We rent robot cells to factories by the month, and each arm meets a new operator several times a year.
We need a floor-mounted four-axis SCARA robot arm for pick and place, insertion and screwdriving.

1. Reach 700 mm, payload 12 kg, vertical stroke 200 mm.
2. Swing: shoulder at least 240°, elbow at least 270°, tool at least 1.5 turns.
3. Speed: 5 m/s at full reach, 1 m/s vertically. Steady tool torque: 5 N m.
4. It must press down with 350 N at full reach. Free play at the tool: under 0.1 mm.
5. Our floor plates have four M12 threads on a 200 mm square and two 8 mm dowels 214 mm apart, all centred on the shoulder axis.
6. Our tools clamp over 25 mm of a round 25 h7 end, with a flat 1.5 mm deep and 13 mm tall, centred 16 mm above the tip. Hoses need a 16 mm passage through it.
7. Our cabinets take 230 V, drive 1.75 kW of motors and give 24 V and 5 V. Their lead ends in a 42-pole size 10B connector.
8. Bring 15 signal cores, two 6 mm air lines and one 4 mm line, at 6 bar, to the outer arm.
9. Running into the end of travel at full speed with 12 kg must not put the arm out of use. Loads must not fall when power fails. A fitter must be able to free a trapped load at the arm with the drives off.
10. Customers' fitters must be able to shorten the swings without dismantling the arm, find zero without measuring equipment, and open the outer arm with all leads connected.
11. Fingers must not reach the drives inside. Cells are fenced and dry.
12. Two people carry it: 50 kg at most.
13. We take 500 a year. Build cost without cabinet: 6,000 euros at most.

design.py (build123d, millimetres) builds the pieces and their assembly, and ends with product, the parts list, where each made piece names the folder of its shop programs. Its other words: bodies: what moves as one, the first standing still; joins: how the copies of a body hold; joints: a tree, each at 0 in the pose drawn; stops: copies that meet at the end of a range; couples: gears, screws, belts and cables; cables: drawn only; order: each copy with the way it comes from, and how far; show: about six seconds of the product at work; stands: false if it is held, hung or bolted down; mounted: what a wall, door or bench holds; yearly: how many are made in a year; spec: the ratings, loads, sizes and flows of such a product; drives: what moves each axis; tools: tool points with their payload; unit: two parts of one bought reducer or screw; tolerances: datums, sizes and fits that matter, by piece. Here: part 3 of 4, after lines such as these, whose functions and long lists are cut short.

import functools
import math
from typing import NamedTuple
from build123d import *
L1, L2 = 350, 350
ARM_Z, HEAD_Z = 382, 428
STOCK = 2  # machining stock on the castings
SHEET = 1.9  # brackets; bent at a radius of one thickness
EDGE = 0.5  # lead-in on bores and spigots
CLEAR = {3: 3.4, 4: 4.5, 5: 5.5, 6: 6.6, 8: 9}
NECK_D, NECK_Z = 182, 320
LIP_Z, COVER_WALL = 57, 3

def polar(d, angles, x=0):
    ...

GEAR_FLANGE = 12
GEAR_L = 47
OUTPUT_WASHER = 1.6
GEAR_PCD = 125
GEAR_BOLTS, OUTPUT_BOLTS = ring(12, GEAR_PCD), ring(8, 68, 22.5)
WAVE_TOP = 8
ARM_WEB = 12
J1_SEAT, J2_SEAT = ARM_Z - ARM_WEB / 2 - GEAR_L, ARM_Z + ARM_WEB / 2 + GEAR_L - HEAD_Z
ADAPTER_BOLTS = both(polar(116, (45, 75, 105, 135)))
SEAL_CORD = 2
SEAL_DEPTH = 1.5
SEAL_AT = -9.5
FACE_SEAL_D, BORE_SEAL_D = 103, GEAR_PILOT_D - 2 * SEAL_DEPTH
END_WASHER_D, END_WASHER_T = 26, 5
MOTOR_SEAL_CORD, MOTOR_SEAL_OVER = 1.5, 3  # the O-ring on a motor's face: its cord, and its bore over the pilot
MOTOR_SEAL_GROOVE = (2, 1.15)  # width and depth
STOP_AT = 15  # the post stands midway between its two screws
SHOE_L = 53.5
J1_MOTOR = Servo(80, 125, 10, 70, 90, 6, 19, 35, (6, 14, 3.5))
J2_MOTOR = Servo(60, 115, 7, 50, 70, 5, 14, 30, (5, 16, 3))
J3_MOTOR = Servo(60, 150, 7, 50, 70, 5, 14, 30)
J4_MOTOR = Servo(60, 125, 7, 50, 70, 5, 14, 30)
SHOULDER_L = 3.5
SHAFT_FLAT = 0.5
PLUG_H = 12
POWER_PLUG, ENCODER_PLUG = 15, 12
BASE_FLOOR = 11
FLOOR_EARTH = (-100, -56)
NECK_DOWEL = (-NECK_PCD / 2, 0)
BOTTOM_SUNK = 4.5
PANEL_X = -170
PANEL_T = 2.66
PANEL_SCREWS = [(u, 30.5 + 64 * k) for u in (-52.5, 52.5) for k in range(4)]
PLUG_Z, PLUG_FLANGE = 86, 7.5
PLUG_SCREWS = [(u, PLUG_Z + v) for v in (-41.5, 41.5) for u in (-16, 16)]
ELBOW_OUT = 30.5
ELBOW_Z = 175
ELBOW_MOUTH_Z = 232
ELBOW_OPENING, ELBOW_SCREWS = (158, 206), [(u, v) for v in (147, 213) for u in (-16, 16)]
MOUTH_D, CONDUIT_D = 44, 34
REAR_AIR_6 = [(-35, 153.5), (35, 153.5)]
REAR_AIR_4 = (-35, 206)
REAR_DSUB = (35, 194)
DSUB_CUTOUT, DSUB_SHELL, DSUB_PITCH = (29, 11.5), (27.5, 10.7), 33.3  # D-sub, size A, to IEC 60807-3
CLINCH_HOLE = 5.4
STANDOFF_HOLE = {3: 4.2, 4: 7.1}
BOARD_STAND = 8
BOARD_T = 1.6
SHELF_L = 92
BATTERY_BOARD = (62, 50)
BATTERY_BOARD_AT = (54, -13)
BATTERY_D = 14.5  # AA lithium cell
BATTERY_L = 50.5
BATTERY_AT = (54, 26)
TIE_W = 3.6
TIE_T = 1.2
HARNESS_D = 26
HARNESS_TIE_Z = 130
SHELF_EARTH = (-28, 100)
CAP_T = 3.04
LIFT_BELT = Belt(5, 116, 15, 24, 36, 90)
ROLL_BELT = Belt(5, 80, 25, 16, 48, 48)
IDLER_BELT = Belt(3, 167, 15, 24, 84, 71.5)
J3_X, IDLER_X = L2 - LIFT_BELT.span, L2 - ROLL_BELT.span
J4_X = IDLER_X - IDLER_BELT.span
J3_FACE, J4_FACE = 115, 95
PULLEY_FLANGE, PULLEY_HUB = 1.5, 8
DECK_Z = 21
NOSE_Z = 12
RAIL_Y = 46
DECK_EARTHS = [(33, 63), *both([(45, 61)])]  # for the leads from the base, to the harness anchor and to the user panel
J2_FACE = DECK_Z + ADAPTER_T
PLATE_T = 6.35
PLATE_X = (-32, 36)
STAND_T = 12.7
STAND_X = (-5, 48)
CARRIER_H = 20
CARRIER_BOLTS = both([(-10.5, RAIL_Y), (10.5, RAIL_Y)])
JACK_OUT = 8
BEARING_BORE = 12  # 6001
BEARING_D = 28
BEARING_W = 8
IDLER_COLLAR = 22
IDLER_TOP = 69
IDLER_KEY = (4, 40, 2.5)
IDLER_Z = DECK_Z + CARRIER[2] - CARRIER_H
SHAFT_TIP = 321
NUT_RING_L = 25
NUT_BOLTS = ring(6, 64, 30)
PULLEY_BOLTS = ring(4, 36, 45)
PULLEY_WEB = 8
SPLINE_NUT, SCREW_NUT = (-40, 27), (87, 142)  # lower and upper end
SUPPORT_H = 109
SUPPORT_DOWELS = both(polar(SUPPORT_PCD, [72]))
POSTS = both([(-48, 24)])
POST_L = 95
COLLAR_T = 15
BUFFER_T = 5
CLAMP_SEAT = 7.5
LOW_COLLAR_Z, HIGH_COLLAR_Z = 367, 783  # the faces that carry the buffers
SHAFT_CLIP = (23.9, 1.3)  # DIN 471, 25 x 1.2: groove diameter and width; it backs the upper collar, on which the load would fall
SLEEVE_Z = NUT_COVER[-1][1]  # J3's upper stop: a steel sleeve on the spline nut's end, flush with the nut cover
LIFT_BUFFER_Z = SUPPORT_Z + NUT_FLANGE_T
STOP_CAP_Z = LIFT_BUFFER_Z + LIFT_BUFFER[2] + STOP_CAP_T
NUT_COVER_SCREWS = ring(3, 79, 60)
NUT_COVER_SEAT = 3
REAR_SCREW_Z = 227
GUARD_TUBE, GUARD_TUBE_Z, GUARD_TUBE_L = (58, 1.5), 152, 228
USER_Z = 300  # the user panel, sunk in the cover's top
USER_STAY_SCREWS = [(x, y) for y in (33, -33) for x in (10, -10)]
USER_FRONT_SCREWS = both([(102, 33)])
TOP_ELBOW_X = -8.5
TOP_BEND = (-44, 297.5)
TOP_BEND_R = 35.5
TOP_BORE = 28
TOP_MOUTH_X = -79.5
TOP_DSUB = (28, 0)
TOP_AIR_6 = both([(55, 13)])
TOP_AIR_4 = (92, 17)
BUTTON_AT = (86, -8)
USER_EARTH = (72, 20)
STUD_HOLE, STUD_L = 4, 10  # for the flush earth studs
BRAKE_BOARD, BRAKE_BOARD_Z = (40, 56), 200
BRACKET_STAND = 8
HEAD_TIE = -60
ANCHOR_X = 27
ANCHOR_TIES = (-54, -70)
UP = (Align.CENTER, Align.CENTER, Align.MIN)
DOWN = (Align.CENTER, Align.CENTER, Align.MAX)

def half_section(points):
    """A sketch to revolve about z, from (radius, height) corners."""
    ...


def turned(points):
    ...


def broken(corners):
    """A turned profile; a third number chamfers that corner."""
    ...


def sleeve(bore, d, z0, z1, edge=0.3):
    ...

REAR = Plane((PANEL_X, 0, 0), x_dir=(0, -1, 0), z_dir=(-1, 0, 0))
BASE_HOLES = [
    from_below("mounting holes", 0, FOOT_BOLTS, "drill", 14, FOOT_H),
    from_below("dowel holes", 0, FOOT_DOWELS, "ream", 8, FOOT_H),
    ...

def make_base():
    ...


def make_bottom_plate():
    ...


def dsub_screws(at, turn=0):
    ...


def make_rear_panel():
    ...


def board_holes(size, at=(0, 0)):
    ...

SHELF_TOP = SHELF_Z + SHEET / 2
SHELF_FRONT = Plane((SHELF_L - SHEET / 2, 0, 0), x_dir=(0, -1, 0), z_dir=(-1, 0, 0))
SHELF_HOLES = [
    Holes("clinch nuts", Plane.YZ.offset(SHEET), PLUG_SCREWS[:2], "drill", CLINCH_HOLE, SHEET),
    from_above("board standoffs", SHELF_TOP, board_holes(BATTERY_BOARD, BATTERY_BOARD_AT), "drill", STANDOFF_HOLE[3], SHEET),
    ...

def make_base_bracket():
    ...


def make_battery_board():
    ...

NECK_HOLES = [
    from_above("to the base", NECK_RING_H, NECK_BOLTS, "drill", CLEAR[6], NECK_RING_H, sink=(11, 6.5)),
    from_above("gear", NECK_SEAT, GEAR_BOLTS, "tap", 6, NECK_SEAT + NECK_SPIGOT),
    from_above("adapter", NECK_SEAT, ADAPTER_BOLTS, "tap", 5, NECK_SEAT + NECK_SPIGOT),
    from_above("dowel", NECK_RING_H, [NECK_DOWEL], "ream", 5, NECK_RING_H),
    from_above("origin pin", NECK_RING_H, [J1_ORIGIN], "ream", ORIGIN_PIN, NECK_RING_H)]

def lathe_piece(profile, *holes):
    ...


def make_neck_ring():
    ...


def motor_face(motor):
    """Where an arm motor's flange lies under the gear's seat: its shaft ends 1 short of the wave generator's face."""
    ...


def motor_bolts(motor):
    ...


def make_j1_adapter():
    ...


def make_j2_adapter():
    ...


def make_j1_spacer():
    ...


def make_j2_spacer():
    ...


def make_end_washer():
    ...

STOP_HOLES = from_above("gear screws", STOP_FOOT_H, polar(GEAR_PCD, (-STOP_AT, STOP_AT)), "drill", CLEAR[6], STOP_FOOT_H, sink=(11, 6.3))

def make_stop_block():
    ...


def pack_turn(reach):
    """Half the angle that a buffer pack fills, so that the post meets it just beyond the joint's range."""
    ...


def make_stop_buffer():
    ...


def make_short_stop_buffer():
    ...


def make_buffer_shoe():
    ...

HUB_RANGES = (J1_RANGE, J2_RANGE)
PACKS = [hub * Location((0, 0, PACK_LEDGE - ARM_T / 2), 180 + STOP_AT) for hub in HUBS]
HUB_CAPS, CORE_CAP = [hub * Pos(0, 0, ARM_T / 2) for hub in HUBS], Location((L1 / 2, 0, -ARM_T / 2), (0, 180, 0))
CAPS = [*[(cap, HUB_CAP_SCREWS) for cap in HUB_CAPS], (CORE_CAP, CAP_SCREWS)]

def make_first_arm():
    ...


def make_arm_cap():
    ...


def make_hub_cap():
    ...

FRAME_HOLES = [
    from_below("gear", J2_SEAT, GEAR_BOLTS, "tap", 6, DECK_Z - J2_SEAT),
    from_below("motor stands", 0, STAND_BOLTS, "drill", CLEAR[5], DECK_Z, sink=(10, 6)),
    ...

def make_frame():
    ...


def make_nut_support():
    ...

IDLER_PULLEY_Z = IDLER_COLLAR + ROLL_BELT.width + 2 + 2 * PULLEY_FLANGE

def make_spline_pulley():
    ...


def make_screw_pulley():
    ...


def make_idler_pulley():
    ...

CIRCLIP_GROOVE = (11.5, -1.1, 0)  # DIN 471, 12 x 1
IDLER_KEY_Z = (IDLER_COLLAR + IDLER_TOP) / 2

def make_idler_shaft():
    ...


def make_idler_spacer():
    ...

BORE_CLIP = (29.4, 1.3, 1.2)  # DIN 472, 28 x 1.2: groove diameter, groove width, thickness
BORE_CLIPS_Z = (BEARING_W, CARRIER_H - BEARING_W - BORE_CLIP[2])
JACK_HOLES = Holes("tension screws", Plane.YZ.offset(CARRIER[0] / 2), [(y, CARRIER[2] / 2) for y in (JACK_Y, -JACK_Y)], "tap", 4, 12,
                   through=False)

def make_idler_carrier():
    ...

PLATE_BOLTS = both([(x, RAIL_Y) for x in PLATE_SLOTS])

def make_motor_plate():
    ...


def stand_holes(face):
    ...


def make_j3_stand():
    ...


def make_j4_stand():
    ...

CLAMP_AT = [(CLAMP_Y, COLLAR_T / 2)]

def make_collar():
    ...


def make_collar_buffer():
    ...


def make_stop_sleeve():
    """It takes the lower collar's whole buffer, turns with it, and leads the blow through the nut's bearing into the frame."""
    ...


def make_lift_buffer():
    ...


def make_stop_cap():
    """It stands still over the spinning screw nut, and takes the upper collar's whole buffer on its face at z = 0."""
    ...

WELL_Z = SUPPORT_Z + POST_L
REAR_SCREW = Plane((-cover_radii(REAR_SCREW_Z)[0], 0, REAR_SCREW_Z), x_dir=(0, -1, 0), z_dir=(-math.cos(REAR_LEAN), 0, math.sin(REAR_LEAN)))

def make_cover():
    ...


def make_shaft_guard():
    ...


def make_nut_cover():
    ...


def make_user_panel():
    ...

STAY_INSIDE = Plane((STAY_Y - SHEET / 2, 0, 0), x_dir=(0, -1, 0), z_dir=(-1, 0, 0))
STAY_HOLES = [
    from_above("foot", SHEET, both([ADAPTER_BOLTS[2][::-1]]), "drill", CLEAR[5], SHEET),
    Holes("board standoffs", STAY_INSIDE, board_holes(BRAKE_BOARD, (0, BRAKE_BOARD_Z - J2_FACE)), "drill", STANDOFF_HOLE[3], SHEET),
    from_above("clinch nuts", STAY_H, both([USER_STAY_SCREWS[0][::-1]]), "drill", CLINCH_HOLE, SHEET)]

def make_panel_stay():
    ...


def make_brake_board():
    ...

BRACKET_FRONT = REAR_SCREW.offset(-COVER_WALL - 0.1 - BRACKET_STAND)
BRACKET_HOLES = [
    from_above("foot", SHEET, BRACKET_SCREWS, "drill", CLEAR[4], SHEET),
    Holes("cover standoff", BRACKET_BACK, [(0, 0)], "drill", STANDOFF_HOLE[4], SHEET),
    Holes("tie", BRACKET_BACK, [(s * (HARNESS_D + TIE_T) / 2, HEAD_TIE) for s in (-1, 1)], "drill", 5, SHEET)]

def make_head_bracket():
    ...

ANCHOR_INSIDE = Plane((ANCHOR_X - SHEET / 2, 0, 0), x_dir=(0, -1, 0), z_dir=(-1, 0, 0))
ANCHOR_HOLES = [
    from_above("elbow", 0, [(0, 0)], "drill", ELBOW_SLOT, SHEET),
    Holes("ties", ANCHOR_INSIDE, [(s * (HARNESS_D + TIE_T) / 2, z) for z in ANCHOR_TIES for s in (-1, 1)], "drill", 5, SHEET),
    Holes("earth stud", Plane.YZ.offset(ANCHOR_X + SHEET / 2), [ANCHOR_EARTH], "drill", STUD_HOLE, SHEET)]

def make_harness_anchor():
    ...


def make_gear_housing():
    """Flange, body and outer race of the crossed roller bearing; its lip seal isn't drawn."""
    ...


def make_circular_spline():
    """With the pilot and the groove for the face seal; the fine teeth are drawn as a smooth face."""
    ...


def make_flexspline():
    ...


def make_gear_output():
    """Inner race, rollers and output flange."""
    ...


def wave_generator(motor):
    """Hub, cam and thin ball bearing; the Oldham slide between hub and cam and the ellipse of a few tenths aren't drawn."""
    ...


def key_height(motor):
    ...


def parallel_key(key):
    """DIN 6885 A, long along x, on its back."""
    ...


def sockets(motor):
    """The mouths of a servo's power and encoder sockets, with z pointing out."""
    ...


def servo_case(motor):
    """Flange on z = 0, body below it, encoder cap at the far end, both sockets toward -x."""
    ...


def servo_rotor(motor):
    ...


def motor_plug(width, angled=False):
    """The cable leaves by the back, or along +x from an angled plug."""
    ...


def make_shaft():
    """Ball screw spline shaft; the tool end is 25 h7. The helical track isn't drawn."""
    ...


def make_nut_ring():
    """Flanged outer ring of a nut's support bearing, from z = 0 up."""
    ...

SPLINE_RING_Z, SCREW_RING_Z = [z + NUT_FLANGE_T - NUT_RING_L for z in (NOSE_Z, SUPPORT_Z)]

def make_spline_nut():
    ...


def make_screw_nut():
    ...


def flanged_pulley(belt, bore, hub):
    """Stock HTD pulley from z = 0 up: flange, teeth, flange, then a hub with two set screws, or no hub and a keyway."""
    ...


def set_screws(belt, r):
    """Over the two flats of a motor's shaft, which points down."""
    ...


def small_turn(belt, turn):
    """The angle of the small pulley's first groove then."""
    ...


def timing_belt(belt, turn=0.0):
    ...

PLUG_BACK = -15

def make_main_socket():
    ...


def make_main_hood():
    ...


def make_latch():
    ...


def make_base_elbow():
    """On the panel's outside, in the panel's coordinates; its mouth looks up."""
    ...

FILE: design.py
def make_head_elbow():
    """In the head's coordinates, with z = 0 on the user panel; its mouth looks to the rear."""
    # Its nut locks it in this direction, clear of the user's fittings; the conduit turns in its clip, and bends
    x, z, r, clip = TOP_BEND[0], TOP_BEND[1] - USER_Z - SHEET, MOUTH_D / 2, TOP_MOUTH_X + 6
    pivot, axis = Axis((x, 0, z), (0, -1, 0)), Location((0, 0, z + TOP_BEND_R), (0, 90, 0))
    knee, bore = [Solid.revolve(Face(Wire.make_circle(d / 2, Plane((x + TOP_BEND_R, 0, z)))), 90, pivot) for d in (35.6, TOP_BORE)]
    mouth = turned(broken([(0, TOP_MOUTH_X), (r, TOP_MOUTH_X, 1), (r, -55.5, 1), (20.8, -55.5), (20.8, -40, EDGE), (0, -40)]))
    # Two windows for the conduit's clip
    windows = turned([(r - 2, clip), (r + 1, clip), (r + 1, clip + 11.5), (r - 2, clip + 11.5)]) & Solid.make_box(38, 4 * r, 200,
            Plane((-19, -2 * r, -100)))
    socket = turned([(0, TOP_MOUTH_X), (CONDUIT_D / 2 + 0.2, TOP_MOUTH_X), (CONDUIT_D / 2 + 0.2, x - 4), (TOP_BORE / 2 - 0.1, x - 3),
                     (TOP_BORE / 2 - 0.1, x + 0.5), (0, x + 0.5)])
    with BuildPart() as elbow:
        add([knee.split(Plane.XY.offset(1)), mouth.moved(axis)])
        with Locations((TOP_ELBOW_X, 0, 0)):
            Cylinder(24, 3, align=UP)
            Cylinder(18, 11, align=DOWN)
        add([bore, socket.moved(axis), *[window.moved(axis) for window in windows.solids()]], mode=Mode.SUBTRACT)
        with Locations((TOP_ELBOW_X, 0, z + 0.5)):
            Cylinder(TOP_BORE / 2 + 0.1, 11, align=DOWN, mode=Mode.SUBTRACT)
    return elbow.part


AIR_INSIDE = 19


def air_union(tube, out):
    """Bulkhead push-in union: hexagon on z = 0, release collars at both ends."""
    r = tube / 2 + 4
    with BuildPart() as union:
        revolve(half_section([(tube / 2, -AIR_INSIDE), (r - 1, -AIR_INSIDE), (r - 1, 1.5 - AIR_INSIDE), (r - 2.5, 1.5 - AIR_INSIDE),
                              (r - 2.5, 3 - AIR_INSIDE), (r, 3 - AIR_INSIDE), (r, 0), (r - 0.3, 0), (r - 0.3, out - 6.5),
                              (r - 0.8, out - 6.5),
                              (r - 0.8, out - 3.5), (r - 2.2, out - 3.5), (r - 2.2, out - 2), (r - 0.2, out - 2), (r - 0.2, out),
                              (tube / 2, out)]))
        with BuildSketch():
            RegularPolygon(1.5 * tube / 2 + 4, 6, major_radius=False, rotation=30)
            Circle(tube / 2, mode=Mode.SUBTRACT)
        extrude(amount=5.5)
    return union.part


DSUB_BACK, DSUB_FLANGE = -9, 1
DSUB_CAP, DSUB_CAP_H = (26, 9.6), 20


def make_dsub():
    """15-pin socket under its dust cap, long along y."""
    with BuildPart() as socket:
        with BuildSketch():
            RectangleRounded(12.5, 39, 1)
            with Locations(*dsub_screws((0, 0))):
                Circle(CLEAR[3] / 2, mode=Mode.SUBTRACT)
        extrude(amount=DSUB_FLANGE)
        for (length, width), height in ((DSUB_SHELL, DSUB_BACK), (DSUB_CAP, DSUB_CAP_H)):
            with BuildSketch() as shell:
                x, y = width / 2, length / 2
                Polygon((-x, -y), (x, 1.5 - y), (x, y - 1.5), (-x, y), align=None)
                fillet(shell.vertices(), 2.5)
            extrude(amount=height)
    return socket.part


BUTTON_BACK = -28


def make_button():
    with BuildPart() as button:
        with BuildSketch(Plane.XZ):
            with BuildLine():
                Polyline((0, 15), (0, BUTTON_BACK), (9, BUTTON_BACK), (9, -14), (11, -14), (11, 0), (14.5, 0), (14.5, 5), (13.5, 5),
                         (12, 10.5))
                SagittaArc((12, 10.5), (0, 15), -1.2)
            make_face()
        revolve(axis=Axis.Z)
    return button.part


def make_battery():
    with BuildPart() as cell:
        Cylinder(BATTERY_D / 2, BATTERY_L, rotation=(0, 90, 0))
        chamfer(cell.edges().filter_by(GeomType.CIRCLE), EDGE)
    return cell.part


def cable_tie(d):
    """Closed round a bundle that lies along y on a sheet at z = 0, and through two holes in it."""
    with BuildPart() as tie:
        for grow, mode in ((TIE_T, Mode.ADD), (0, Mode.SUBTRACT)):
            with BuildSketch(Plane.XZ):
                with Locations((0, d / 2)):
                    Circle(d / 2 + grow)
                    Rectangle(d + 2 * grow, d / 2 + SHEET + grow, align=(Align.CENTER, Align.MAX))
            extrude(amount=TIE_W / 2, both=True, mode=mode)
        with Locations((0, 0, d + 0.3)):
            Box(5, 5.5, 4, align=UP)
    return tie.part


LUG_T = 0.8
LUG_NECK = 7.8
LUG_BARREL = 4
LUG_L = 18.3
EARTH_WASHER = 0.8
LOCK_WASHER = 0.9


def make_earth_lug():
    """Crimp ring terminal, with its barrel along +x."""
    with BuildPart() as lug:
        with BuildSketch():
            Circle(4.25)
            Rectangle(LUG_NECK - 0.2, 0.85 * LUG_BARREL, align=(Align.MIN, Align.CENTER))
            Circle(2.15, mode=Mode.SUBTRACT)
        extrude(amount=LUG_T)
        with BuildSketch(Plane.YZ.offset(LUG_NECK - 0.8)), Locations((0, LUG_BARREL / 2)):
            Circle(LUG_BARREL / 2)
            Circle(LUG_BARREL / 2 - LUG_T, mode=Mode.SUBTRACT)
        extrude(amount=4.8)
    return lug.part


def make_lug_sleeve():
    with BuildPart() as insulation:
        with BuildSketch(Plane.YZ.offset(LUG_NECK)), Locations((0, LUG_BARREL / 2)):
            Circle(2.45)
            Circle(LUG_BARREL / 2 + 0.03, mode=Mode.SUBTRACT)
        extrude(amount=LUG_L - LUG_NECK)
    return insulation.part


# ================================================================ Standard parts
CAP_HEAD = {3: (5.5, 2.5), 4: (7, 3), 5: (8.5, 4), 6: (10, 5), 8: (13, 6)}  # diameter and key


@functools.cache
def screw(standard, d, length):
    head, key = CAP_HEAD[d]
    top = {"ISO4762": broken([(d / 2, 0), (head / 2, 0), (head / 2, d, 0.08 * d), (0, d)]),
           "ISO7380": [(d / 2, 0), (0.95 * d, 0), (0.95 * d, 0.08 * d), (0.75 * d, 0.36 * d), (0.4 * d, 0.55 * d), (0, 0.55 * d)],
           "ISO10642": [(d / 2, -0.62 * d), (1.12 * d, 0), (0, 0)], "ISO4026": [(d / 2, 0), (0, 0)],
           "ISO4017": [(d / 2, 0), (0, 0)]}[standard]
    with BuildPart() as bolt:
        revolve(half_section([(0, -length), (0.38 * d, -length), (d / 2, 0.12 * d - length), *top]))
        with BuildSketch(Plane.XY.offset(top[-1][1])):
            RegularPolygon({"ISO4762": key, "ISO4017": head, "ISO4026": d / 2}.get(standard, 0.64 * d) / 2, 6, major_radius=False)
        if standard == "ISO4017":
            extrude(amount=0.7 * d)
        else:
            extrude(amount=-(0.5 if standard == "ISO4762" else 0.33) * d, mode=Mode.SUBTRACT)
    return bolt.part


def cap_screw(d, length):
    return screw("ISO4762", d, length)


def button_screw(d, length):
    return screw("ISO7380", d, length)


@functools.cache
def tube(bore, d, length):
    """Washers, sleeves, standoffs and bearing rings."""
    with BuildPart() as piece:
        Cylinder(d / 2, length, align=UP)
        Hole(bore / 2)
    return piece.part


@functools.cache
def hex_nut(d, flats, high):
    with BuildPart() as nut:
        with BuildSketch():
            RegularPolygon(flats / 2, 6, major_radius=False)
            Circle(d / 2, mode=Mode.SUBTRACT)
        extrude(amount=high)
    return nut.part


def make_lock_nut():
    """M3, with a nylon insert."""
    with BuildPart() as nut:
        with BuildSketch():
            RegularPolygon(2.75, 6, major_radius=False)
        extrude(amount=2.4)
        Cylinder(2.6, 4, align=UP)
        Hole(1.5)
    return nut.part


def make_clinch_nut():
    return lathe_piece([(2, -0.9), (CLINCH_HOLE / 2, -0.9), (CLINCH_HOLE / 2, 0), (3.95, 0), (3.95, 2), (2, 2)])


def make_clinch_stud():
    return lathe_piece(broken([(0, 0), (STUD_HOLE / 2, 0), (STUD_HOLE / 2, STUD_L, EDGE), (0, STUD_L)]))


def make_insert():
    return lathe_piece([(2, -6), (2.5, -6), (2.5, 0), (2, 0)])


def make_dowel():
    return lathe_piece(broken([(0, 0), (2.5, 0, EDGE), (2.5, 16, EDGE), (0, 16)]))


def hex_post(flats, length, stud, socket):
    """stud and socket: each a thread's diameter and length."""
    with BuildPart() as post:
        with BuildSketch():
            RegularPolygon(flats / 2, 6, major_radius=False)
        extrude(amount=length)
        Cylinder(stud[0] / 2, stud[1], align=DOWN)
        with Locations((0, 0, length)):
            Hole(socket[0] / 2, socket[1])
    return post.part


def make_cover_post():
    return hex_post(8, POST_L, (4, 8), (4, 10))


JACK_POST_H, JACK_POST_THREAD = 5, (2.85, 4)  # 4-40 UNC, for the screws of a D-sub hood


def make_jack_post():
    return hex_post(5, JACK_POST_H, (3, 8), JACK_POST_THREAD)


def circlip(groove, thick, lug, band, wide, gap, hole):
    """DIN 471; the ring thins toward its lugs."""
    r, across = groove / 2, (gap + wide) / 2
    down = math.sqrt((r + lug - hole) ** 2 - across ** 2)
    with BuildPart() as clip:
        with BuildSketch():
            with Locations((0, 0.2 * band)):
                Circle(r + 0.8 * band)
            with Locations((-across, -0.6 * r), (across, -0.6 * r)):
                Rectangle(wide, r + lug, align=(Align.CENTER, Align.MAX))
            Circle(r + lug, mode=Mode.INTERSECT)
            Circle(r, mode=Mode.SUBTRACT)
            Rectangle(gap, r + 2 * lug, align=(Align.CENTER, Align.MAX), mode=Mode.SUBTRACT)
            with Locations((-across, -down), (across, -down)):
                Circle(hole / 2, mode=Mode.SUBTRACT)
        extrude(amount=thick)
    return clip.part


def make_circlip():
    return circlip(CIRCLIP_GROOVE[0], thick=1, lug=3.3, band=1.8, wide=3.4, gap=3.3, hole=1.7)


def make_shaft_circlip():
    return circlip(SHAFT_CLIP[0], thick=1.2, lug=4.4, band=3, wide=4, gap=4.2, hole=2)


def make_bore_circlip():
    """DIN 472; the ring thins toward its lugs."""
    r, lug, band, hole, gap = BORE_CLIP[0] / 2, 4.8, 2.9, 2, 5.4
    reach, across = r - lug + hole, gap / 2 + hole
    turn = math.asin(across / reach)
    with BuildPart() as clip:
        with BuildSketch():
            Circle(r + band)
            with Locations((0, -0.2 * band)):
                Circle(r - 0.8 * band, mode=Mode.SUBTRACT)
            with Locations(Rot(0, 0, math.degrees(turn)) * Pos(-gap / 4, -r)):
                Rectangle(2 * hole + gap / 2, 2 * lug)
            mirror(about=Plane.YZ)
            Circle(r, mode=Mode.INTERSECT)
            Rectangle(gap, 2 * r, align=(Align.CENTER, Align.MAX), mode=Mode.SUBTRACT)
            with Locations(*[(side * across, -reach * math.cos(turn)) for side in (1, -1)]):
                Circle(hole / 2, mode=Mode.SUBTRACT)
        extrude(amount=BORE_CLIP[2])
    return clip.part


def o_ring(bore, cord=SEAL_CORD):
    with BuildPart() as seal:
        Torus((bore + cord) / 2, cord / 2)
    return seal.part


# ================================================================ Where everything stands
FLIP, UPRIGHT = Rot(180, 0, 0), Rot(0, 90, 0)
ARM, HEAD = Pos(0, 0, ARM_Z), Pos(L1, 0, HEAD_Z)
QUILL = HEAD * Pos(L2, 0, 0)
GEARS = [Pos(0, 0, J1_SEAT), HEAD * Pos(0, 0, J2_SEAT) * FLIP]
STOP_TURNS = (STOP_AT, 180 + STOP_AT)
STOPS = [gear * Rot(0, 0, turn) * Pos(0, 0, GEAR_FLANGE) for gear, turn in zip(GEARS, STOP_TURNS)]
MOTOR_1, MOTOR_2 = [gear * Pos(0, 0, motor_face(motor)) for gear, motor in zip(GEARS, (J1_MOTOR, J2_MOTOR))]
MOTOR_3 = HEAD * Pos(J3_X, 0, J3_FACE) * FLIP
MOTOR_4 = HEAD * Pos(J4_X, 0, J4_FACE) * FLIP
IDLER_TURN = small_turn(ROLL_BELT, 0)
J3_TURN, J4_TURN = small_turn(LIFT_BELT, 0), small_turn(IDLER_BELT, IDLER_TURN)
IDLER_AT = HEAD * Pos(IDLER_X, 0, IDLER_Z)
CARRIER_AT, IDLER = IDLER_AT * Pos(0, 0, CARRIER_H) * FLIP, IDLER_AT * Rot(0, 0, IDLER_TURN)
PULLEY_3, PULLEY_4 = [HEAD * Location((x, 0, belt.z - belt.width / 2 - 1 - PULLEY_FLANGE), turn)
                      for x, belt, turn in ((J3_X, LIFT_BELT, J3_TURN), (J4_X, IDLER_BELT, J4_TURN))]
PLATES = [HEAD * Pos(x, 0, face - PLATE_T) for x, face in ((J3_X, J3_FACE), (J4_X, J4_FACE))]
RINGS = [QUILL * Pos(0, 0, z) for z in (SPLINE_RING_Z, SCREW_RING_Z)]
NUT_PULLEYS = [QUILL * Pos(0, 0, SPLINE_NUT[1]), QUILL * Pos(0, 0, SCREW_NUT[0]) * FLIP]
SUPPORT = QUILL * Pos(0, 0, NOSE_Z)
COLLARS = [Pos(L1 + L2, 0, LOW_COLLAR_Z) * FLIP, Pos(L1 + L2, 0, HIGH_COLLAR_Z)]

PANEL, PANEL_BACK = REAR.offset(PANEL_T).location, REAR.location
PLUG = PANEL * Pos(0, PLUG_Z, 0)
SHELF = Pos(PANEL_X, 0, 0)
BATTERY_BOARD_PLACE = SHELF * Pos(*BATTERY_BOARD_AT, SHELF_TOP - SHEET + BOARD_STAND)
USER, USER_BACK = HEAD * Pos(0, 0, USER_Z + SHEET), HEAD * Pos(0, 0, USER_Z)
ANCHOR = USER_BACK * Pos(TOP_ELBOW_X, 0, 0)
STAYS = [HEAD * Location((0, 0, J2_FACE), turn) for turn in (90, -90)]
BRAKE_BOARD_PLACE = STAYS[1] * STAY_INSIDE.offset(BOARD_STAND - SHEET).location * Pos(0, BRAKE_BOARD_Z - J2_FACE, 0)
BRACKET = HEAD * Pos(0, 0, J2_FACE)
EARTHS = [SHELF * SHELF_FRONT.location * Location((*SHELF_EARTH, 0), 90), Pos(*FLOOR_EARTH, BASE_FLOOR),
          *[HEAD * Location((*at, DECK_Z + STOCK), turn) for at, turn in zip(DECK_EARTHS, (170, 0, 0))],
          ANCHOR * ANCHOR_HOLES[2].places[0] * Rot(0, 0, -90), USER_BACK * Location((*USER_EARTH, 0), -100) * FLIP]
EARTH_SCREWS = 2 + len(DECK_EARTHS)  # the other earth points are studs
LUGS = [p * Pos(0, 0, EARTH_WASHER) for p in EARTHS]
DSUBS = [PANEL * Pos(*REAR_DSUB), USER * Pos(*TOP_DSUB)]
AIR_6 = [PANEL * Pos(*p) for p in REAR_AIR_6] + [USER * Pos(*p) for p in TOP_AIR_6]
AIR_4 = [PANEL * Pos(*REAR_AIR_4), USER * Pos(*TOP_AIR_4)]
SOCKETS = [[place * mouth for mouth in sockets(motor)]
           for place, motor in ((MOTOR_1, J1_MOTOR), (MOTOR_2, J2_MOTOR), (MOTOR_3, J3_MOTOR), (MOTOR_4, J4_MOTOR))]
# Sockets on the two boards
BATTERY_SOCKETS = {"J1": (22, -9), "J2": (22, 9), "J3": (11, -9), "J4": (11, 9), "J5": (-22, 0), "J6": (-12, 19), "J7": (-2, 19)}
BRAKE_SOCKETS = {"J1": (0, 15), "J2": (0, -15), "J3": (-11, 0), "J4": (11, 0)}


def on(place, points, z=0.0, flip=False):
    """Places at these points of a frame."""
    return [place * Pos(x, y, z) * (FLIP if flip else Location()) for x, y in points]


def in_holes(place, holes, z=0.0, flip=False):
    return on(place * holes.face.location, holes.points, z, flip)


def gear_bolts(k):
    """Those that don't pass through the stop."""
    taken = polar(GEAR_PCD, [STOP_TURNS[k] + turn for turn in (-STOP_AT, STOP_AT)])
    return [p for p in GEAR_BOLTS if min(math.dist(p, q) for q in taken) > 1]


def shoe_places(pack, reach):
    return [ARM * pack * Rot(0, 0, -pack_turn(reach)), ARM * pack * Location((0, 0, SHOE_L), pack_turn(reach)) * FLIP]


def stand_places(x):
    return [HEAD * Location((x, y + STAND_T / 2, DECK_Z), (90, 0, 0)) for y in (RAIL_Y, -RAIL_Y)]


def tension_places(z):
    return [p for x, face in ((J3_X, J3_FACE), (J4_X, J4_FACE)) for stand in stand_places(x)
            for p in in_holes(stand, stand_holes(face)[2], z)]


if __name__ == "__main__":
    gear_housing, circular_spline, flexspline, gear_output = make_gear_housing(), make_circular_spline(), make_flexspline(), make_gear_output()
    end_washer, hub_cap, nut_ring, motor_plate = make_end_washer(), make_hub_cap(), make_nut_ring(), make_motor_plate()
    j3_stand, j4_stand, collar, collar_buffer, panel_stay = make_j3_stand(), make_j4_stand(), make_collar(), make_collar_buffer(), make_panel_stay()
    clinch_nut, insert, dowel, cover_post, latch, dsub, earth_lug = make_clinch_nut(), make_insert(), make_dowel(), make_cover_post(), make_latch(), make_dsub(), make_earth_lug()
    face_seal, bore_seal, power_plug, encoder_plug, air_6 = o_ring(FACE_SEAL_D), o_ring(BORE_SEAL_D), motor_plug(POWER_PLUG), motor_plug(ENCODER_PLUG), air_union(6, 18.5)
    outer_ring, lug_sleeve, bore_circlip = lathe_piece(sleeve(17.7, BEARING_D, 0, BEARING_W)), make_lug_sleeve(), make_bore_circlip()
    stop_block, buffer_shoe, clinch_stud = make_stop_block(), make_buffer_shoe(), make_clinch_stud()
    lock_nut, jack_post, harness_tie = make_lock_nut(), make_jack_post(), cable_tie(HARNESS_D)
    bearing_places, slot_places = [IDLER_AT, IDLER_AT * Pos(0, 0, CARRIER_H - BEARING_W)], on(IDLER_AT, CARRIER_BOLTS, CARRIER_H)
    plate_places = [p for plate in PLATES for p in on(plate, PLATE_BOLTS, PLATE_T)]
    assembly = Compound(children=[
        # Base and its rear panel
        Location() * make_base(),  # Base-1
        Pos(0, 0, BOTTOM_SUNK - SHEET) * make_bottom_plate(),  # Bottom plate-1
        *[p * button_screw(4, 8) for p in in_holes(Location(), BASE_HOLES[2], SHEET)],  # Bottom screw
        PANEL_BACK * make_rear_panel(),  # Rear panel-1
        *[p * button_screw(4, 10) for p in on(PANEL, PANEL_SCREWS)],  # Panel screw
        PLUG * make_main_socket(),  # Main socket-1
        PLUG * make_main_hood(),  # Main hood-1
        *[PLUG * Rot(0, 0, turn) * latch for turn in (0, 180)],  # Latch
        *[p * cap_screw(4, 16) for p in on(PANEL, PLUG_SCREWS, PLUG_FLANGE)],  # Socket screw
        *[p * clinch_nut for p in in_holes(SHELF, SHELF_HOLES[0]) + on(PANEL_BACK, PLUG_SCREWS[2:], flip=True)],  # Socket nut
        PANEL * make_base_elbow(),  # Base elbow-1
        *[p * cap_screw(4, 10) for p in on(PANEL_BACK, ELBOW_SCREWS, flip=True)],  # Elbow screw
        SHELF * make_base_bracket(),  # Base bracket-1
        BATTERY_BOARD_PLACE * make_battery_board(),  # Battery board-1
        SHELF * Pos(*BATTERY_AT, SHELF_TOP + BATTERY_D / 2) * make_battery(),  # Battery-1
        SHELF * Location((*BATTERY_AT, SHELF_TOP), 90) * cable_tie(BATTERY_D),  # Battery tie-1
        SHELF * SHELF_FRONT.location * Pos(0, HARNESS_TIE_Z, 0) * harness_tie,  # Harness tie-1
        HEAD * BRACKET_FRONT.location * Pos(0, HEAD_TIE, 0) * Rot(0, 180, 0) * harness_tie,  # Harness tie-2
        ANCHOR * ANCHOR_INSIDE.location * Pos(0, ANCHOR_TIES[0], 0) * harness_tie,  # Harness tie-3
        ANCHOR * ANCHOR_INSIDE.location * Pos(0, ANCHOR_TIES[1], 0) * harness_tie,  # Harness tie-4
        # Both arm joints
        Pos(0, 0, NECK_Z) * make_neck_ring(),  # Neck ring-1
        *[p * cap_screw(6, 25) for p in in_holes(Pos(0, 0, NECK_Z), NECK_HOLES[0], -NECK_HOLES[0].sink[1])],  # Neck screw
        *[gear * gear_housing for gear in GEARS],  # Gear housing
        *[gear * circular_spline for gear in GEARS],  # Circular spline
        *[gear * flexspline for gear in GEARS],  # Flexspline
        *[gear * gear_output for gear in GEARS],  # Gear output
        *[gear * Pos(0, 0, SEAL_DEPTH / 2) * face_seal for gear in GEARS],  # Face seal
        *[gear * Pos(0, 0, SEAL_AT) * bore_seal for gear in GEARS],  # Bore seal
        *[p * cap_screw(6, 25) for k in (0, 1) for p in on(GEARS[k], gear_bolts(k), GEAR_FLANGE)],  # Gear screw
        *[p * stop_block for p in STOPS],  # Stop block
        *[p * cap_screw(6, 30) for stop in STOPS for p in in_holes(stop, STOP_HOLES, -STOP_HOLES.sink[1])],  # Stop screw
        *[p * tube(8.4, 16, OUTPUT_WASHER) for gear in GEARS for p in on(gear, OUTPUT_BOLTS, GEAR_L + ARM_WEB)],  # Output washer
        *[p * cap_screw(8, 25) for gear in GEARS for p in on(gear, OUTPUT_BOLTS, GEAR_L + ARM_WEB + OUTPUT_WASHER)],  # Output screw
        MOTOR_1 * make_j1_adapter(),  # J1 adapter-1
        MOTOR_2 * make_j2_adapter(),  # J2 adapter-1
        *[p * cap_screw(5, 20) for p in on(MOTOR_1, ADAPTER_BOLTS, flip=True) + on(MOTOR_2, ADAPTER_BOLTS[:2] + ADAPTER_BOLTS[6:], flip=True)],  # Adapter screw
        MOTOR_1 * Pos(0, 0, MOTOR_SEAL_GROOVE[1] / 2) * o_ring(J1_MOTOR.pilot + MOTOR_SEAL_OVER, MOTOR_SEAL_CORD),  # J1 motor seal-1
        MOTOR_2 * Pos(0, 0, MOTOR_SEAL_GROOVE[1] / 2) * o_ring(J2_MOTOR.pilot + MOTOR_SEAL_OVER, MOTOR_SEAL_CORD),  # J2 motor seal-1
        MOTOR_1 * servo_case(J1_MOTOR),  # J1 motor-1
        MOTOR_1 * servo_rotor(J1_MOTOR),  # J1 rotor-1
        MOTOR_2 * servo_case(J2_MOTOR),  # J2 motor-1
        MOTOR_2 * servo_rotor(J2_MOTOR),  # J2 rotor-1
        *[p * cap_screw(6, 20) for p in on(MOTOR_1, motor_bolts(J1_MOTOR), -J1_MOTOR.flange, True)],  # J1 motor screw
        *[p * cap_screw(5, 16) for p in on(MOTOR_2, motor_bolts(J2_MOTOR), -J2_MOTOR.flange, True)],  # J2 motor screw
        MOTOR_1 * Pos(0, 0, SHOULDER_L) * make_j1_spacer(),  # J1 spacer-1
        MOTOR_2 * Pos(0, 0, SHOULDER_L) * make_j2_spacer(),  # J2 spacer-1
        MOTOR_1 * Pos(J1_MOTOR.shaft / 2 - J1_MOTOR.key[2], 0, key_height(J1_MOTOR)) * UPRIGHT * parallel_key(J1_MOTOR.key),  # J1 key-1
        MOTOR_2 * Pos(J2_MOTOR.shaft / 2 - J2_MOTOR.key[2], 0, key_height(J2_MOTOR)) * UPRIGHT * parallel_key(J2_MOTOR.key),  # J2 key-1
        GEARS[0] * wave_generator(J1_MOTOR),  # J1 wave generator-1
        GEARS[1] * wave_generator(J2_MOTOR),  # J2 wave generator-1
        *[p * end_washer for p in (GEARS[0] * Pos(0, 0, WAVE_TOP), GEARS[1] * Pos(0, 0, WAVE_TOP), IDLER * Pos(0, 0, IDLER_TOP))],  # End washer
        *[p * Pos(0, 0, END_WASHER_T) * cap_screw(5, 16) for p in (GEARS[0] * Pos(0, 0, WAVE_TOP), GEARS[1] * Pos(0, 0, WAVE_TOP), IDLER * Pos(0, 0, IDLER_TOP))],  # End screw
        # First arm
        ARM * make_first_arm(),  # First arm-1
        ARM * PACKS[0] * make_stop_buffer(),  # Stop buffer-1
        ARM * PACKS[1] * make_short_stop_buffer(),  # Short stop buffer-1
        *[p * buffer_shoe for pack, reach in zip(PACKS, HUB_RANGES) for p in shoe_places(pack, reach)],  # Buffer shoe
        *[ARM * cap * Pos(0, 0, -CAP_T) * hub_cap for cap in HUB_CAPS],  # Hub cap
        ARM * CORE_CAP * Pos(0, 0, -CAP_T) * make_arm_cap(),  # Arm cap-1
        *[p * screw("ISO10642", 3, 8) for cap, screws in CAPS for p in on(ARM * cap, screws, -0.04)],  # Cap screw
        # Head: frame, nuts and shaft
        HEAD * make_frame(),  # Frame-1
        *[p * nut_ring for p in RINGS],  # Nut ring
        RINGS[0] * make_spline_nut(),  # Spline nut-1
        RINGS[1] * make_screw_nut(),  # Screw nut-1
        *[p * cap_screw(4, 16) for r in RINGS for p in on(r, NUT_BOLTS, NUT_RING_L)],  # Nut screw
        NUT_PULLEYS[0] * make_spline_pulley(),  # Spline pulley-1
        NUT_PULLEYS[1] * make_screw_pulley(),  # Screw pulley-1
        *[p * cap_screw(5, 16) for pulley in NUT_PULLEYS for p in on(pulley, PULLEY_BOLTS, PULLEY_WEB)],  # Pulley screw
        SUPPORT * make_nut_support(),  # Nut support-1
        *[p * dowel for p in on(SUPPORT, SUPPORT_DOWELS, -7.5) + on(Pos(0, 0, NECK_Z), [NECK_DOWEL], -7.5)],  # Dowel
        *[p * cap_screw(5, 16) for p in in_holes(HEAD, FRAME_HOLES[2], -FRAME_HOLES[2].sink[1])],  # Support screw
        Pos(L1 + L2, 0, SHAFT_TIP) * make_shaft(),  # Shaft-1
        *[p * collar for p in COLLARS],  # Collar
        *[p * Pos(0, 0, -BUFFER_T) * collar_buffer for p in COLLARS],  # Collar buffer
        *[p * Location((CLAMP_SEAT, *CLAMP_AT[0]), (0, 90, 0)) * cap_screw(5, 20) for p in COLLARS],  # Clamp screw
        COLLARS[1] * Location((0, 0, COLLAR_T), -90) * make_shaft_circlip(),  # Shaft circlip-1
        QUILL * Pos(0, 0, SLEEVE_Z) * make_stop_sleeve(),  # Stop sleeve-1
        QUILL * Pos(0, 0, LIFT_BUFFER_Z) * make_lift_buffer(),  # Lift buffer-1
        QUILL * Pos(0, 0, STOP_CAP_Z) * FLIP * make_stop_cap(),  # Stop cap-1
        QUILL * make_nut_cover(),  # Nut cover-1
        *[p * button_screw(3, 10) for p in on(QUILL, NUT_COVER_SCREWS, -NUT_COVER_SEAT, True)],  # Nut cover screw
        # Head: belt drives
        CARRIER_AT * make_idler_carrier(),  # Idler carrier-1
        *[IDLER_AT * Pos(0, 0, z) * bore_circlip for z in BORE_CLIPS_Z],  # Bore circlip
        *[p * outer_ring for p in bearing_places],  # Bearing outer ring
        *[p * tube(BEARING_BORE, 17.1, BEARING_W) for p in bearing_places],  # Bearing inner ring
        IDLER * make_idler_shaft(),  # Idler shaft-1
        IDLER * Pos(0, 0, BEARING_W) * make_idler_spacer(),  # Idler spacer-1
        IDLER * Pos(0, 0, -1.02) * make_circlip(),  # Circlip-1
        IDLER * Pos(BEARING_BORE / 2 - IDLER_KEY[2], 0, IDLER_KEY_Z) * UPRIGHT * parallel_key(IDLER_KEY),  # Idler key-1
        IDLER * Pos(0, 0, IDLER_COLLAR) * flanged_pulley(ROLL_BELT, BEARING_BORE, 0),  # Idler pinion-1
        IDLER * Pos(0, 0, IDLER_PULLEY_Z) * make_idler_pulley(),  # Idler pulley-1
        *[p * j3_stand for p in stand_places(J3_X)],  # J3 stand
        *[p * j4_stand for p in stand_places(J4_X)],  # J4 stand
        *[p * cap_screw(5, 25) for p in in_holes(HEAD, FRAME_HOLES[1], -FRAME_HOLES[1].sink[1])],  # Stand screw
        *[p * motor_plate for p in PLATES],  # Motor plate
        *[p * tube(5.3, 10, 1) for p in plate_places + slot_places],  # Slot washer
        *[p * Pos(0, 0, 1) * cap_screw(5, 16) for p in plate_places],  # Plate screw
        *[p * Pos(0, 0, 1) * cap_screw(5, 20) for p in slot_places],  # Carrier screw
        *[p * screw("ISO4017", 4, 16) for p in tension_places(PLATE_X[1] + 16 - STAND_X[1]) + in_holes(CARRIER_AT, JACK_HOLES, JACK_OUT)],  # Tension screw
        *[p * hex_nut(4, 7, 2.2) for p in tension_places(0) + in_holes(CARRIER_AT, JACK_HOLES)],  # Tension nut
        MOTOR_3 * servo_case(J3_MOTOR),  # J3 motor-1
        MOTOR_3 * Rot(0, 0, -J3_TURN) * servo_rotor(J3_MOTOR),  # J3 rotor-1
        MOTOR_4 * servo_case(J4_MOTOR),  # J4 motor-1
        MOTOR_4 * Rot(0, 0, -J4_TURN) * servo_rotor(J4_MOTOR),  # J4 rotor-1
        *[p * cap_screw(5, 12) for m in (MOTOR_3, MOTOR_4) for p in on(m, motor_bolts(J3_MOTOR), -J3_MOTOR.flange, True)],  # Motor screw
        PULLEY_3 * flanged_pulley(LIFT_BELT, J3_MOTOR.shaft, 27),  # J3 pulley-1
        PULLEY_4 * flanged_pulley(IDLER_BELT, J4_MOTOR.shaft, 26),  # J4 pulley-1
        *[p * s * screw("ISO4026", 4, 6) for p, belt in ((PULLEY_3, LIFT_BELT), (PULLEY_4, IDLER_BELT)) for s in set_screws(belt, J3_MOTOR.shaft / 2 - SHAFT_FLAT + 6)],  # Set screw
        HEAD * Pos(J3_X, 0, LIFT_BELT.z) * timing_belt(LIFT_BELT),  # Lift belt-1
        HEAD * Pos(IDLER_X, 0, ROLL_BELT.z) * timing_belt(ROLL_BELT),  # Roll belt-1
        HEAD * Pos(J4_X, 0, IDLER_BELT.z) * timing_belt(IDLER_BELT, IDLER_TURN),  # Idler belt-1
        # Head: cover and what carries it
        *[p * panel_stay for p in STAYS],  # Panel stay
        *[p * cap_screw(5, 20) for stay in STAYS for p in in_holes(stay, STAY_HOLES[0])],  # Stay screw
        *[p * clinch_nut for p in on(HEAD, USER_STAY_SCREWS, USER_Z - COVER_WALL - SHEET, True)],  # Stay nut
        BRAKE_BOARD_PLACE * make_brake_board(),  # Brake board-1
        *[p * tube(3, STANDOFF_HOLE[3], BOARD_STAND) for b, size in ((BATTERY_BOARD_PLACE, BATTERY_BOARD), (BRAKE_BOARD_PLACE, BRAKE_BOARD)) for p in on(b, board_holes(size), -BOARD_STAND)],  # Board standoff
        *[p * cap_screw(3, 6) for b, size in ((BATTERY_BOARD_PLACE, BATTERY_BOARD), (BRAKE_BOARD_PLACE, BRAKE_BOARD)) for p in on(b, board_holes(size), BOARD_T)],  # Board screw
        BRACKET * make_head_bracket(),  # Head bracket-1
        *[p * cap_screw(4, 8) for p in in_holes(BRACKET, BRACKET_HOLES[0])],  # Bracket screw
        HEAD * BRACKET_FRONT.location * tube(4, STANDOFF_HOLE[4], BRACKET_STAND),  # Cover standoff-1
        EARTHS[0] * Pos(0, 0, -SHEET) * FLIP * clinch_nut,  # Earth nut-1
        *[p * tube(4.3, 9, EARTH_WASHER) for p in EARTHS],  # Earth washer
        *[p * earth_lug for p in LUGS],  # Earth lug
        *[p * lug_sleeve for p in LUGS],  # Lug sleeve
        *[p * Pos(0, 0, LUG_T) * tube(4.1, 7.6, LOCK_WASHER) for p in LUGS],  # Lock washer
        *[p * Pos(0, 0, LUG_T + LOCK_WASHER) * cap_screw(4, 8) for p in LUGS[:EARTH_SCREWS]],  # Earth screw
        *[p * Pos(0, 0, -SHEET) * clinch_stud for p in EARTHS[EARTH_SCREWS:]],  # Earth stud
        *[p * Pos(0, 0, LUG_T + LOCK_WASHER) * hex_nut(4, 7, 3.2) for p in LUGS[EARTH_SCREWS:]],  # Stud nut
        *[p * cover_post for p in on(SUPPORT, POSTS, SUPPORT_H)],  # Cover post
        HEAD * make_cover(),  # Cover-1
        QUILL * Pos(0, 0, GUARD_TUBE_Z) * make_shaft_guard(),  # Shaft guard-1
        *[p * insert for p in on(USER_BACK, USER_FRONT_SCREWS)],  # Insert
        *[p * button_screw(4, 10) for p in on(QUILL, POSTS, WELL_Z + COVER_WALL) + [HEAD * REAR_SCREW.location]],  # Cover screw
        USER_BACK * make_user_panel(),  # User panel-1
        *[p * button_screw(4, 10) for p in on(USER, USER_STAY_SCREWS)],  # User panel screw
        *[p * button_screw(4, 8) for p in on(USER, USER_FRONT_SCREWS)],  # Insert screw
        USER * make_head_elbow(),  # Head elbow-1
        ANCHOR * make_harness_anchor(),  # Harness anchor-1
        ANCHOR * Pos(0, 0, -SHEET) * FLIP * hex_nut(36, 41, 5),  # Elbow nut-1
        USER * Pos(*BUTTON_AT) * make_button(),  # Release button-1
        USER_BACK * Pos(*BUTTON_AT) * FLIP * hex_nut(22, 26, 2.5),  # Button nut-1
        # Services and plugs
        *[p * air_6 for p in AIR_6],  # Air union 6
        AIR_4[0] * air_union(4, 16),  # Air union 4-1
        AIR_4[1] * air_union(4, 20),  # Long air union 4-1
        *[p * hex_nut(14, 17, 4) for p in on(PANEL_BACK, REAR_AIR_6, flip=True) + on(USER_BACK, TOP_AIR_6, flip=True)],  # Union nut 14
        *[p * hex_nut(12, 15, 2.5) for p in on(PANEL_BACK, [REAR_AIR_4], flip=True) + on(USER_BACK, [TOP_AIR_4], flip=True)],  # Union nut 12
        *[p * dsub for p in DSUBS],  # D-sub
        *[p * jack_post for d in DSUBS for p in on(d, dsub_screws((0, 0)), DSUB_FLANGE)],  # D-sub screw
        *[p * lock_nut for d, sheet in zip(DSUBS, (PANEL_T, SHEET)) for p in on(d, dsub_screws((0, 0)), -sheet, True)],  # D-sub nut
        *[SOCKETS[k][0] * power_plug for k in (0, 2, 3)],  # Power plug
        *[SOCKETS[k][1] * encoder_plug for k in (0, 2, 3)],  # Encoder plug
        SOCKETS[1][0] * motor_plug(POWER_PLUG, True),  # Angled power plug-1
        SOCKETS[1][1] * motor_plug(ENCODER_PLUG, True),  # Angled encoder plug-1
    ])


# ================================================================ Harness
def end_at(body, place, at=(0, 0, 0), way=(0, 0, 1)):
    """A cable's point and direction, given in a piece's own frame."""
    point = (place * Pos(*at)).position
    return [body, [round(v, 2) for v in point], [round(v, 3) for v in (place * Pos(*at) * Pos(*way)).position - point]]


def via(body, x, y, z, way):
    return end_at(body, HEAD if body == "head" else Location(), (x, y, z), way)


def back(stop):
    return [stop[0], stop[1], [-v for v in stop[2]]]


# The trunk from the main socket to the inside of the head: body, x, z and heading in degrees
ELBOW_X = PANEL_X - PANEL_T - ELBOW_OUT
TIE_X = PANEL_X + SHELF_L - SHEET / 2 - HARNESS_D / 2
PLUG_X = PANEL_X - PANEL_T - PLUG_BACK
ANCHORED_X = TOP_ELBOW_X + ANCHOR_X - SHEET / 2 - HARNESS_D / 2
TRUNK = [("base", PLUG_X, PLUG_Z, 0), ("base", TIE_X - 38, PLUG_Z, 0), ("base", TIE_X, PLUG_Z + 38, 90), ("base", TIE_X, 144, 90),
         ("base", TIE_X - 38, 182, 180), ("base", ELBOW_X + 35, 182, 180),
         ("base", ELBOW_X, 217, 90), ("base", ELBOW_X, ELBOW_MOUTH_Z, 90), ("base", ELBOW_X, 970, 90), ("first arm", -65, 1110, 0),
         ("head", TOP_MOUTH_X, TOP_BEND[1] + TOP_BEND_R, 0),
         *[("head", TOP_BEND[0] + TOP_BEND_R * math.sin(math.radians(a)), TOP_BEND[1] + TOP_BEND_R * math.cos(math.radians(a)), -a)
           for a in (0, 45, 90)], ("head", TOP_ELBOW_X, USER_Z - 12, -90),
         ("head", ANCHORED_X, USER_Z + ANCHOR_TIES[0] + 3, -90), ("head", ANCHORED_X, USER_Z + ANCHOR_TIES[1] - 3, -90)]
# Each lead's diameter and its place round the bundle; the earth lead runs in the middle
LANES = {"J4 encoder": (4.5, 220), "J4 power": (6, 252), "J3 encoder": (4.5, 140), "user": (6.5, 180), "J3 power": (6, 288),
         "brakes": (4.5, 320), "J2 encoder": (4.5, 110),
         "J2 power": (6, 79), "air 3": (4, 49), "air 1": (6, 19), "air 2": (6, 347)}
LANE_R = 9.7


def lane(name, first=0, last=None):
    (out, y), = polar(2 * LANE_R, [LANES[name][1]]) if name else [(0, 0)]
    stops = [(body, x, z, math.cos(math.radians(a)), math.sin(math.radians(a))) for body, x, z, a in TRUNK[first:last]]
    return [via(body, x - out * s, y, z + out * c, (c, 0, s)) for body, x, z, c, s in stops]


def plug_end(k, which):
    """Where a lead enters its plug on motor k."""
    width, body = (POWER_PLUG, ENCODER_PLUG)[which], "head" if k else "base"
    return end_at(body, SOCKETS[k][which], *(((width / 2 + 4, 0, PLUG_H / 2), (-1, 0, 0)) if k == 1 else ((0, 0, PLUG_H), (0, 0, -1))))


def board_end(body, place, at):
    return end_at(body, place, (*at, BOARD_T + 1))


def on_battery_board(name):
    return board_end("base", BATTERY_BOARD_PLACE, BATTERY_SOCKETS[name])


def on_brake_board(name):
    return board_end("head", BRAKE_BOARD_PLACE, BRAKE_SOCKETS[name])


def inside_of(body, place, depth):
    return end_at(body, place, (0, 0, depth), (0, 0, -1))


def lead(d, finish, *stops):
    return {"d": d, "finish": finish, "through": list(stops)}


def trunk_lead(name, finish, start, first, *finish_stops):
    return lead(LANES[name][0], finish, *start, *lane(name, first), *finish_stops)


POWER = "orange rubber"
SIGNAL = "green rubber"
CONTROL = "grey rubber"
AIR = "blue plastic"
EARTH = "yellow rubber"
RISE = (0, 0, 1)
FALL = (0, 0, -1)
AHEAD = (1, 0, 0)
BEHIND = (-1, 0, 0)


def run(body, side, *stops):
    """Points with their directions; side -1 mirrors them across y = 0."""
    return [via(body, x, side * y, z, (u, side * v, w)) for x, y, z, (u, v, w) in stops]


def service_loop(side):
    """Slack under the J1 motor, so that the rear panel comes out 120 with its plugs in, to change the cell."""
    return run("base", side, (-60, 32, 156, AHEAD), (-15, 42, 115, FALL), (-45, 54, 82, BEHIND), (-76, 62, 115, RISE),
               (-80, 62, 170, RISE), (-84, 36, 200, (0, -1, 0.3)))


def u_turn(body, a, b, z, way):
    """A half circle between upright stretches at a and b; way -1: its lowest point is at z, 1: its highest."""
    r, across = math.dist(a, b) / 2, (b[0] - a[0], b[1] - a[1], 0)
    return [via(body, *a, z - way * r, (0, 0, way)), via(body, a[0] + across[0] / 2, a[1] + across[1] / 2, z, across),
            via(body, *b, z - way * r, (0, 0, -way))]


def in_tie(name, x, way):
    """A lead's place in the upright bundle about x; way -1 where the bundle rises, 1 where it falls."""
    (out, y), = polar(2 * LANE_R, [LANES[name][1]]) if name else [(0, 0)]
    return x + way * out, y


def to_base_tie(name, start):
    """From a fitting on the rear panel, down and round into the base's tie; the upper fittings' leads pass the lower ones'."""
    _, y, z = start[1]
    x = -132 if z < ELBOW_Z else -122
    return [start, via("base", x, y, z - 26, FALL), *u_turn("base", (x, y), in_tie(name, TIE_X, -1), 96, -1)]


# Under the anchor each lead makes a loop, which leaves it 60 or more to spare for lifting the user panel; k counts loops that nest
NEST = 7


def loop_ahead(name, side, k):
    """Down, up behind the anchor, and forward past it."""
    out = k * NEST
    return [*u_turn("head", in_tie(name, ANCHORED_X, 1), (-28 - out, 30 * side), 191 - out, -1),
            *[via("head", x, 31 * side, 244 + out, AHEAD) for x in (-2, 24)]]


def loop_to_j2(name, y, k):
    """Down, up beside the anchor, over, and down through the head bracket's tie."""
    out, beside, tie = k * NEST, (-17, 37), (-38, y)
    return [*u_turn("head", in_tie(name, ANCHORED_X, 1), beside, 202 - out, -1), *u_turn("head", beside, tie, 248 - out, 1),
            via("head", *tie, REAR_SCREW_Z + HEAD_TIE, FALL)]


def loop_to_j4(name, side):
    """A full turn over the J2 motor."""
    return [*u_turn("head", in_tie(name, ANCHORED_X, 1), (-34, 20 * side), 150, -1), via("head", -15, 18 * side, 188, AHEAD)]


def earth_loop(side):
    """A full turn beside the J4 motor, then down outside its stand to a lug on the frame."""
    down, up, past = (70, 37 * side), (94, 37 * side), (72, 44 * side)
    return [*u_turn("head", down, up, 170, -1), *u_turn("head", up, past, 224, 1),
            *run("head", side, (72, 44, 160, FALL), (74, 58, 108, FALL), (76, 61, 40, FALL))]

def cables():
    lug = [end_at("base" if k < 2 else "head", place, (LUG_L, 0, LUG_BARREL / 2), (1, 0, 0)) for k, place in enumerate(LUGS)]
    power = {1: loop_to_j2("J2 power", -5, 0), 2: loop_ahead("J3 power", -1, 0), 3: loop_to_j4("J4 power", -1)}
    encoder = {1: loop_to_j2("J2 encoder", 5, 1), 2: loop_ahead("J3 encoder", 1, 0), 3: loop_to_j4("J4 encoder", 1)}
    return [
        lead(CONDUIT_D, "grey plastic", *lane(None, 7, 11)),  # the conduit, 1.5 m, with slack for J1 and J2
        lead(6, POWER, via("base", PLUG_X, 13, 112, AHEAD), via("base", -116, 24, 134, (1, 0.2, 1)), *service_loop(1), plug_end(0, 0)),
        lead(4.5, SIGNAL, on_battery_board("J1"), via("base", -96, -27, 120, RISE), *service_loop(-1), plug_end(0, 1)),
        lead(6, SIGNAL, via("base", PLUG_X, -12, 68, AHEAD), back(on_battery_board("J5"))),
        lead(2, CONTROL, via("base", PANEL_X + BATTERY_AT[0] - BATTERY_L / 2, BATTERY_AT[1], SHELF_TOP + BATTERY_D / 2, BEHIND),
             via("base", -152, 22, 56, RISE), via("base", -140, 14, 66, AHEAD), back(on_battery_board("J6"))),
        lead(3, EARTH, via("base", PLUG_X, 14, 100, AHEAD), via("base", -120, 24, 125, (1, 0, 1)), via("base", -96, 28, 135, AHEAD),
             back(lug[0])),
        lead(3, EARTH, via("base", PLUG_X, -14, 100, AHEAD), via("base", -100, -54, 75, (1, -0.3, -0.4)), via("base", -25, -60, 56, AHEAD),
             via("base", -5, -58, 35, FALL), via("base", -26, -56, 15, BEHIND), back(lug[1])),
        lead(3, EARTH, *lane(None), *loop_to_j2(None, 0, 2), via("head", -36, 34, 125, (0.2, 0.6, -1)),
             via("head", -4, 62, 52, (0.25, 0.3, -1)), back(lug[2])),
        lead(3, EARTH, lug[5], *run("head", 1, (27, 16, 240, (0.4, 0.3, -1)), (50, 34, 226, (1, 0.3, 0)), (70, 37, 206, FALL)), *earth_loop(1),
             back(lug[3])),
        lead(3, EARTH, lug[6], *run("head", -1, (67, 9, 287, (0, 0.3, -1)), (68, 23, 276, (0, 1, 0)), (70, 37, 261, FALL)), *earth_loop(-1),
             back(lug[4])),
        *[trunk_lead(f"J{k + 1} power", POWER, [], 0, *loop, plug_end(k, 0)) for k, loop in power.items()],
        *[trunk_lead(f"J{k + 1} encoder", SIGNAL, [on_battery_board(f"J{k + 1}")], 2, *loop, plug_end(k, 1)) for k, loop in encoder.items()],
        trunk_lead("brakes", CONTROL, [], 0,
                   *run("head", 1, (11, -6, 196, FALL), (11, 9, 179, (0, 1, 0)), (11, 25, 197, RISE), (6, 6, 215, (-0.25, -1, 0))),
                   back(on_brake_board("J1"))),
        lead(3, CONTROL, on_brake_board("J3"), via("head", 35, -6, 222, (1, 0, 1)), plug_end(2, 0)),
        lead(3, CONTROL, on_brake_board("J4"), plug_end(3, 0)),
        lead(3.5, CONTROL, on_brake_board("J2"), via("head", -14, -12, 185, BEHIND),
             *run("head", -1, (-30, 22, 206, RISE), (-28, 23, 244, RISE), (-2, 30, 266, AHEAD), (30, 30, 264, AHEAD), (66, 16, 252, (1, -0.4, 0))),
             back(inside_of("head", USER * Pos(*BUTTON_AT), BUTTON_BACK))),
        trunk_lead("user", CONTROL, to_base_tie("user", inside_of("base", DSUBS[0], DSUB_BACK)), 2, *loop_ahead("user", -1, 2)[:-1],
                   via("head", 29, -16, 268, (0.3, 1, 0.6)), back(inside_of("head", DSUBS[1], DSUB_BACK))),
        *[trunk_lead(name, AIR, to_base_tie(name, inside_of("base", low, -AIR_INSIDE)), 2, *loop_ahead(name, side, k),
                     back(inside_of("head", high, -AIR_INSIDE)))
          for name, low, high, side, k in (("air 1", AIR_6[0], AIR_6[2], 1, 1), ("air 2", AIR_6[1], AIR_6[3], -1, 1), ("air 3", *AIR_4, 1, 2))]]


# ================================================================ Product
PAINT = "#c2c2b8 paint"
PLASTIC = "#c2c2b8 plastic"
ALU = "aluminium"
ZINC = "zinc steel"
CAST = "aluminium A356"
BAR = "aluminium 6061-T6"
STEEL_SHEET = "steel DC01"
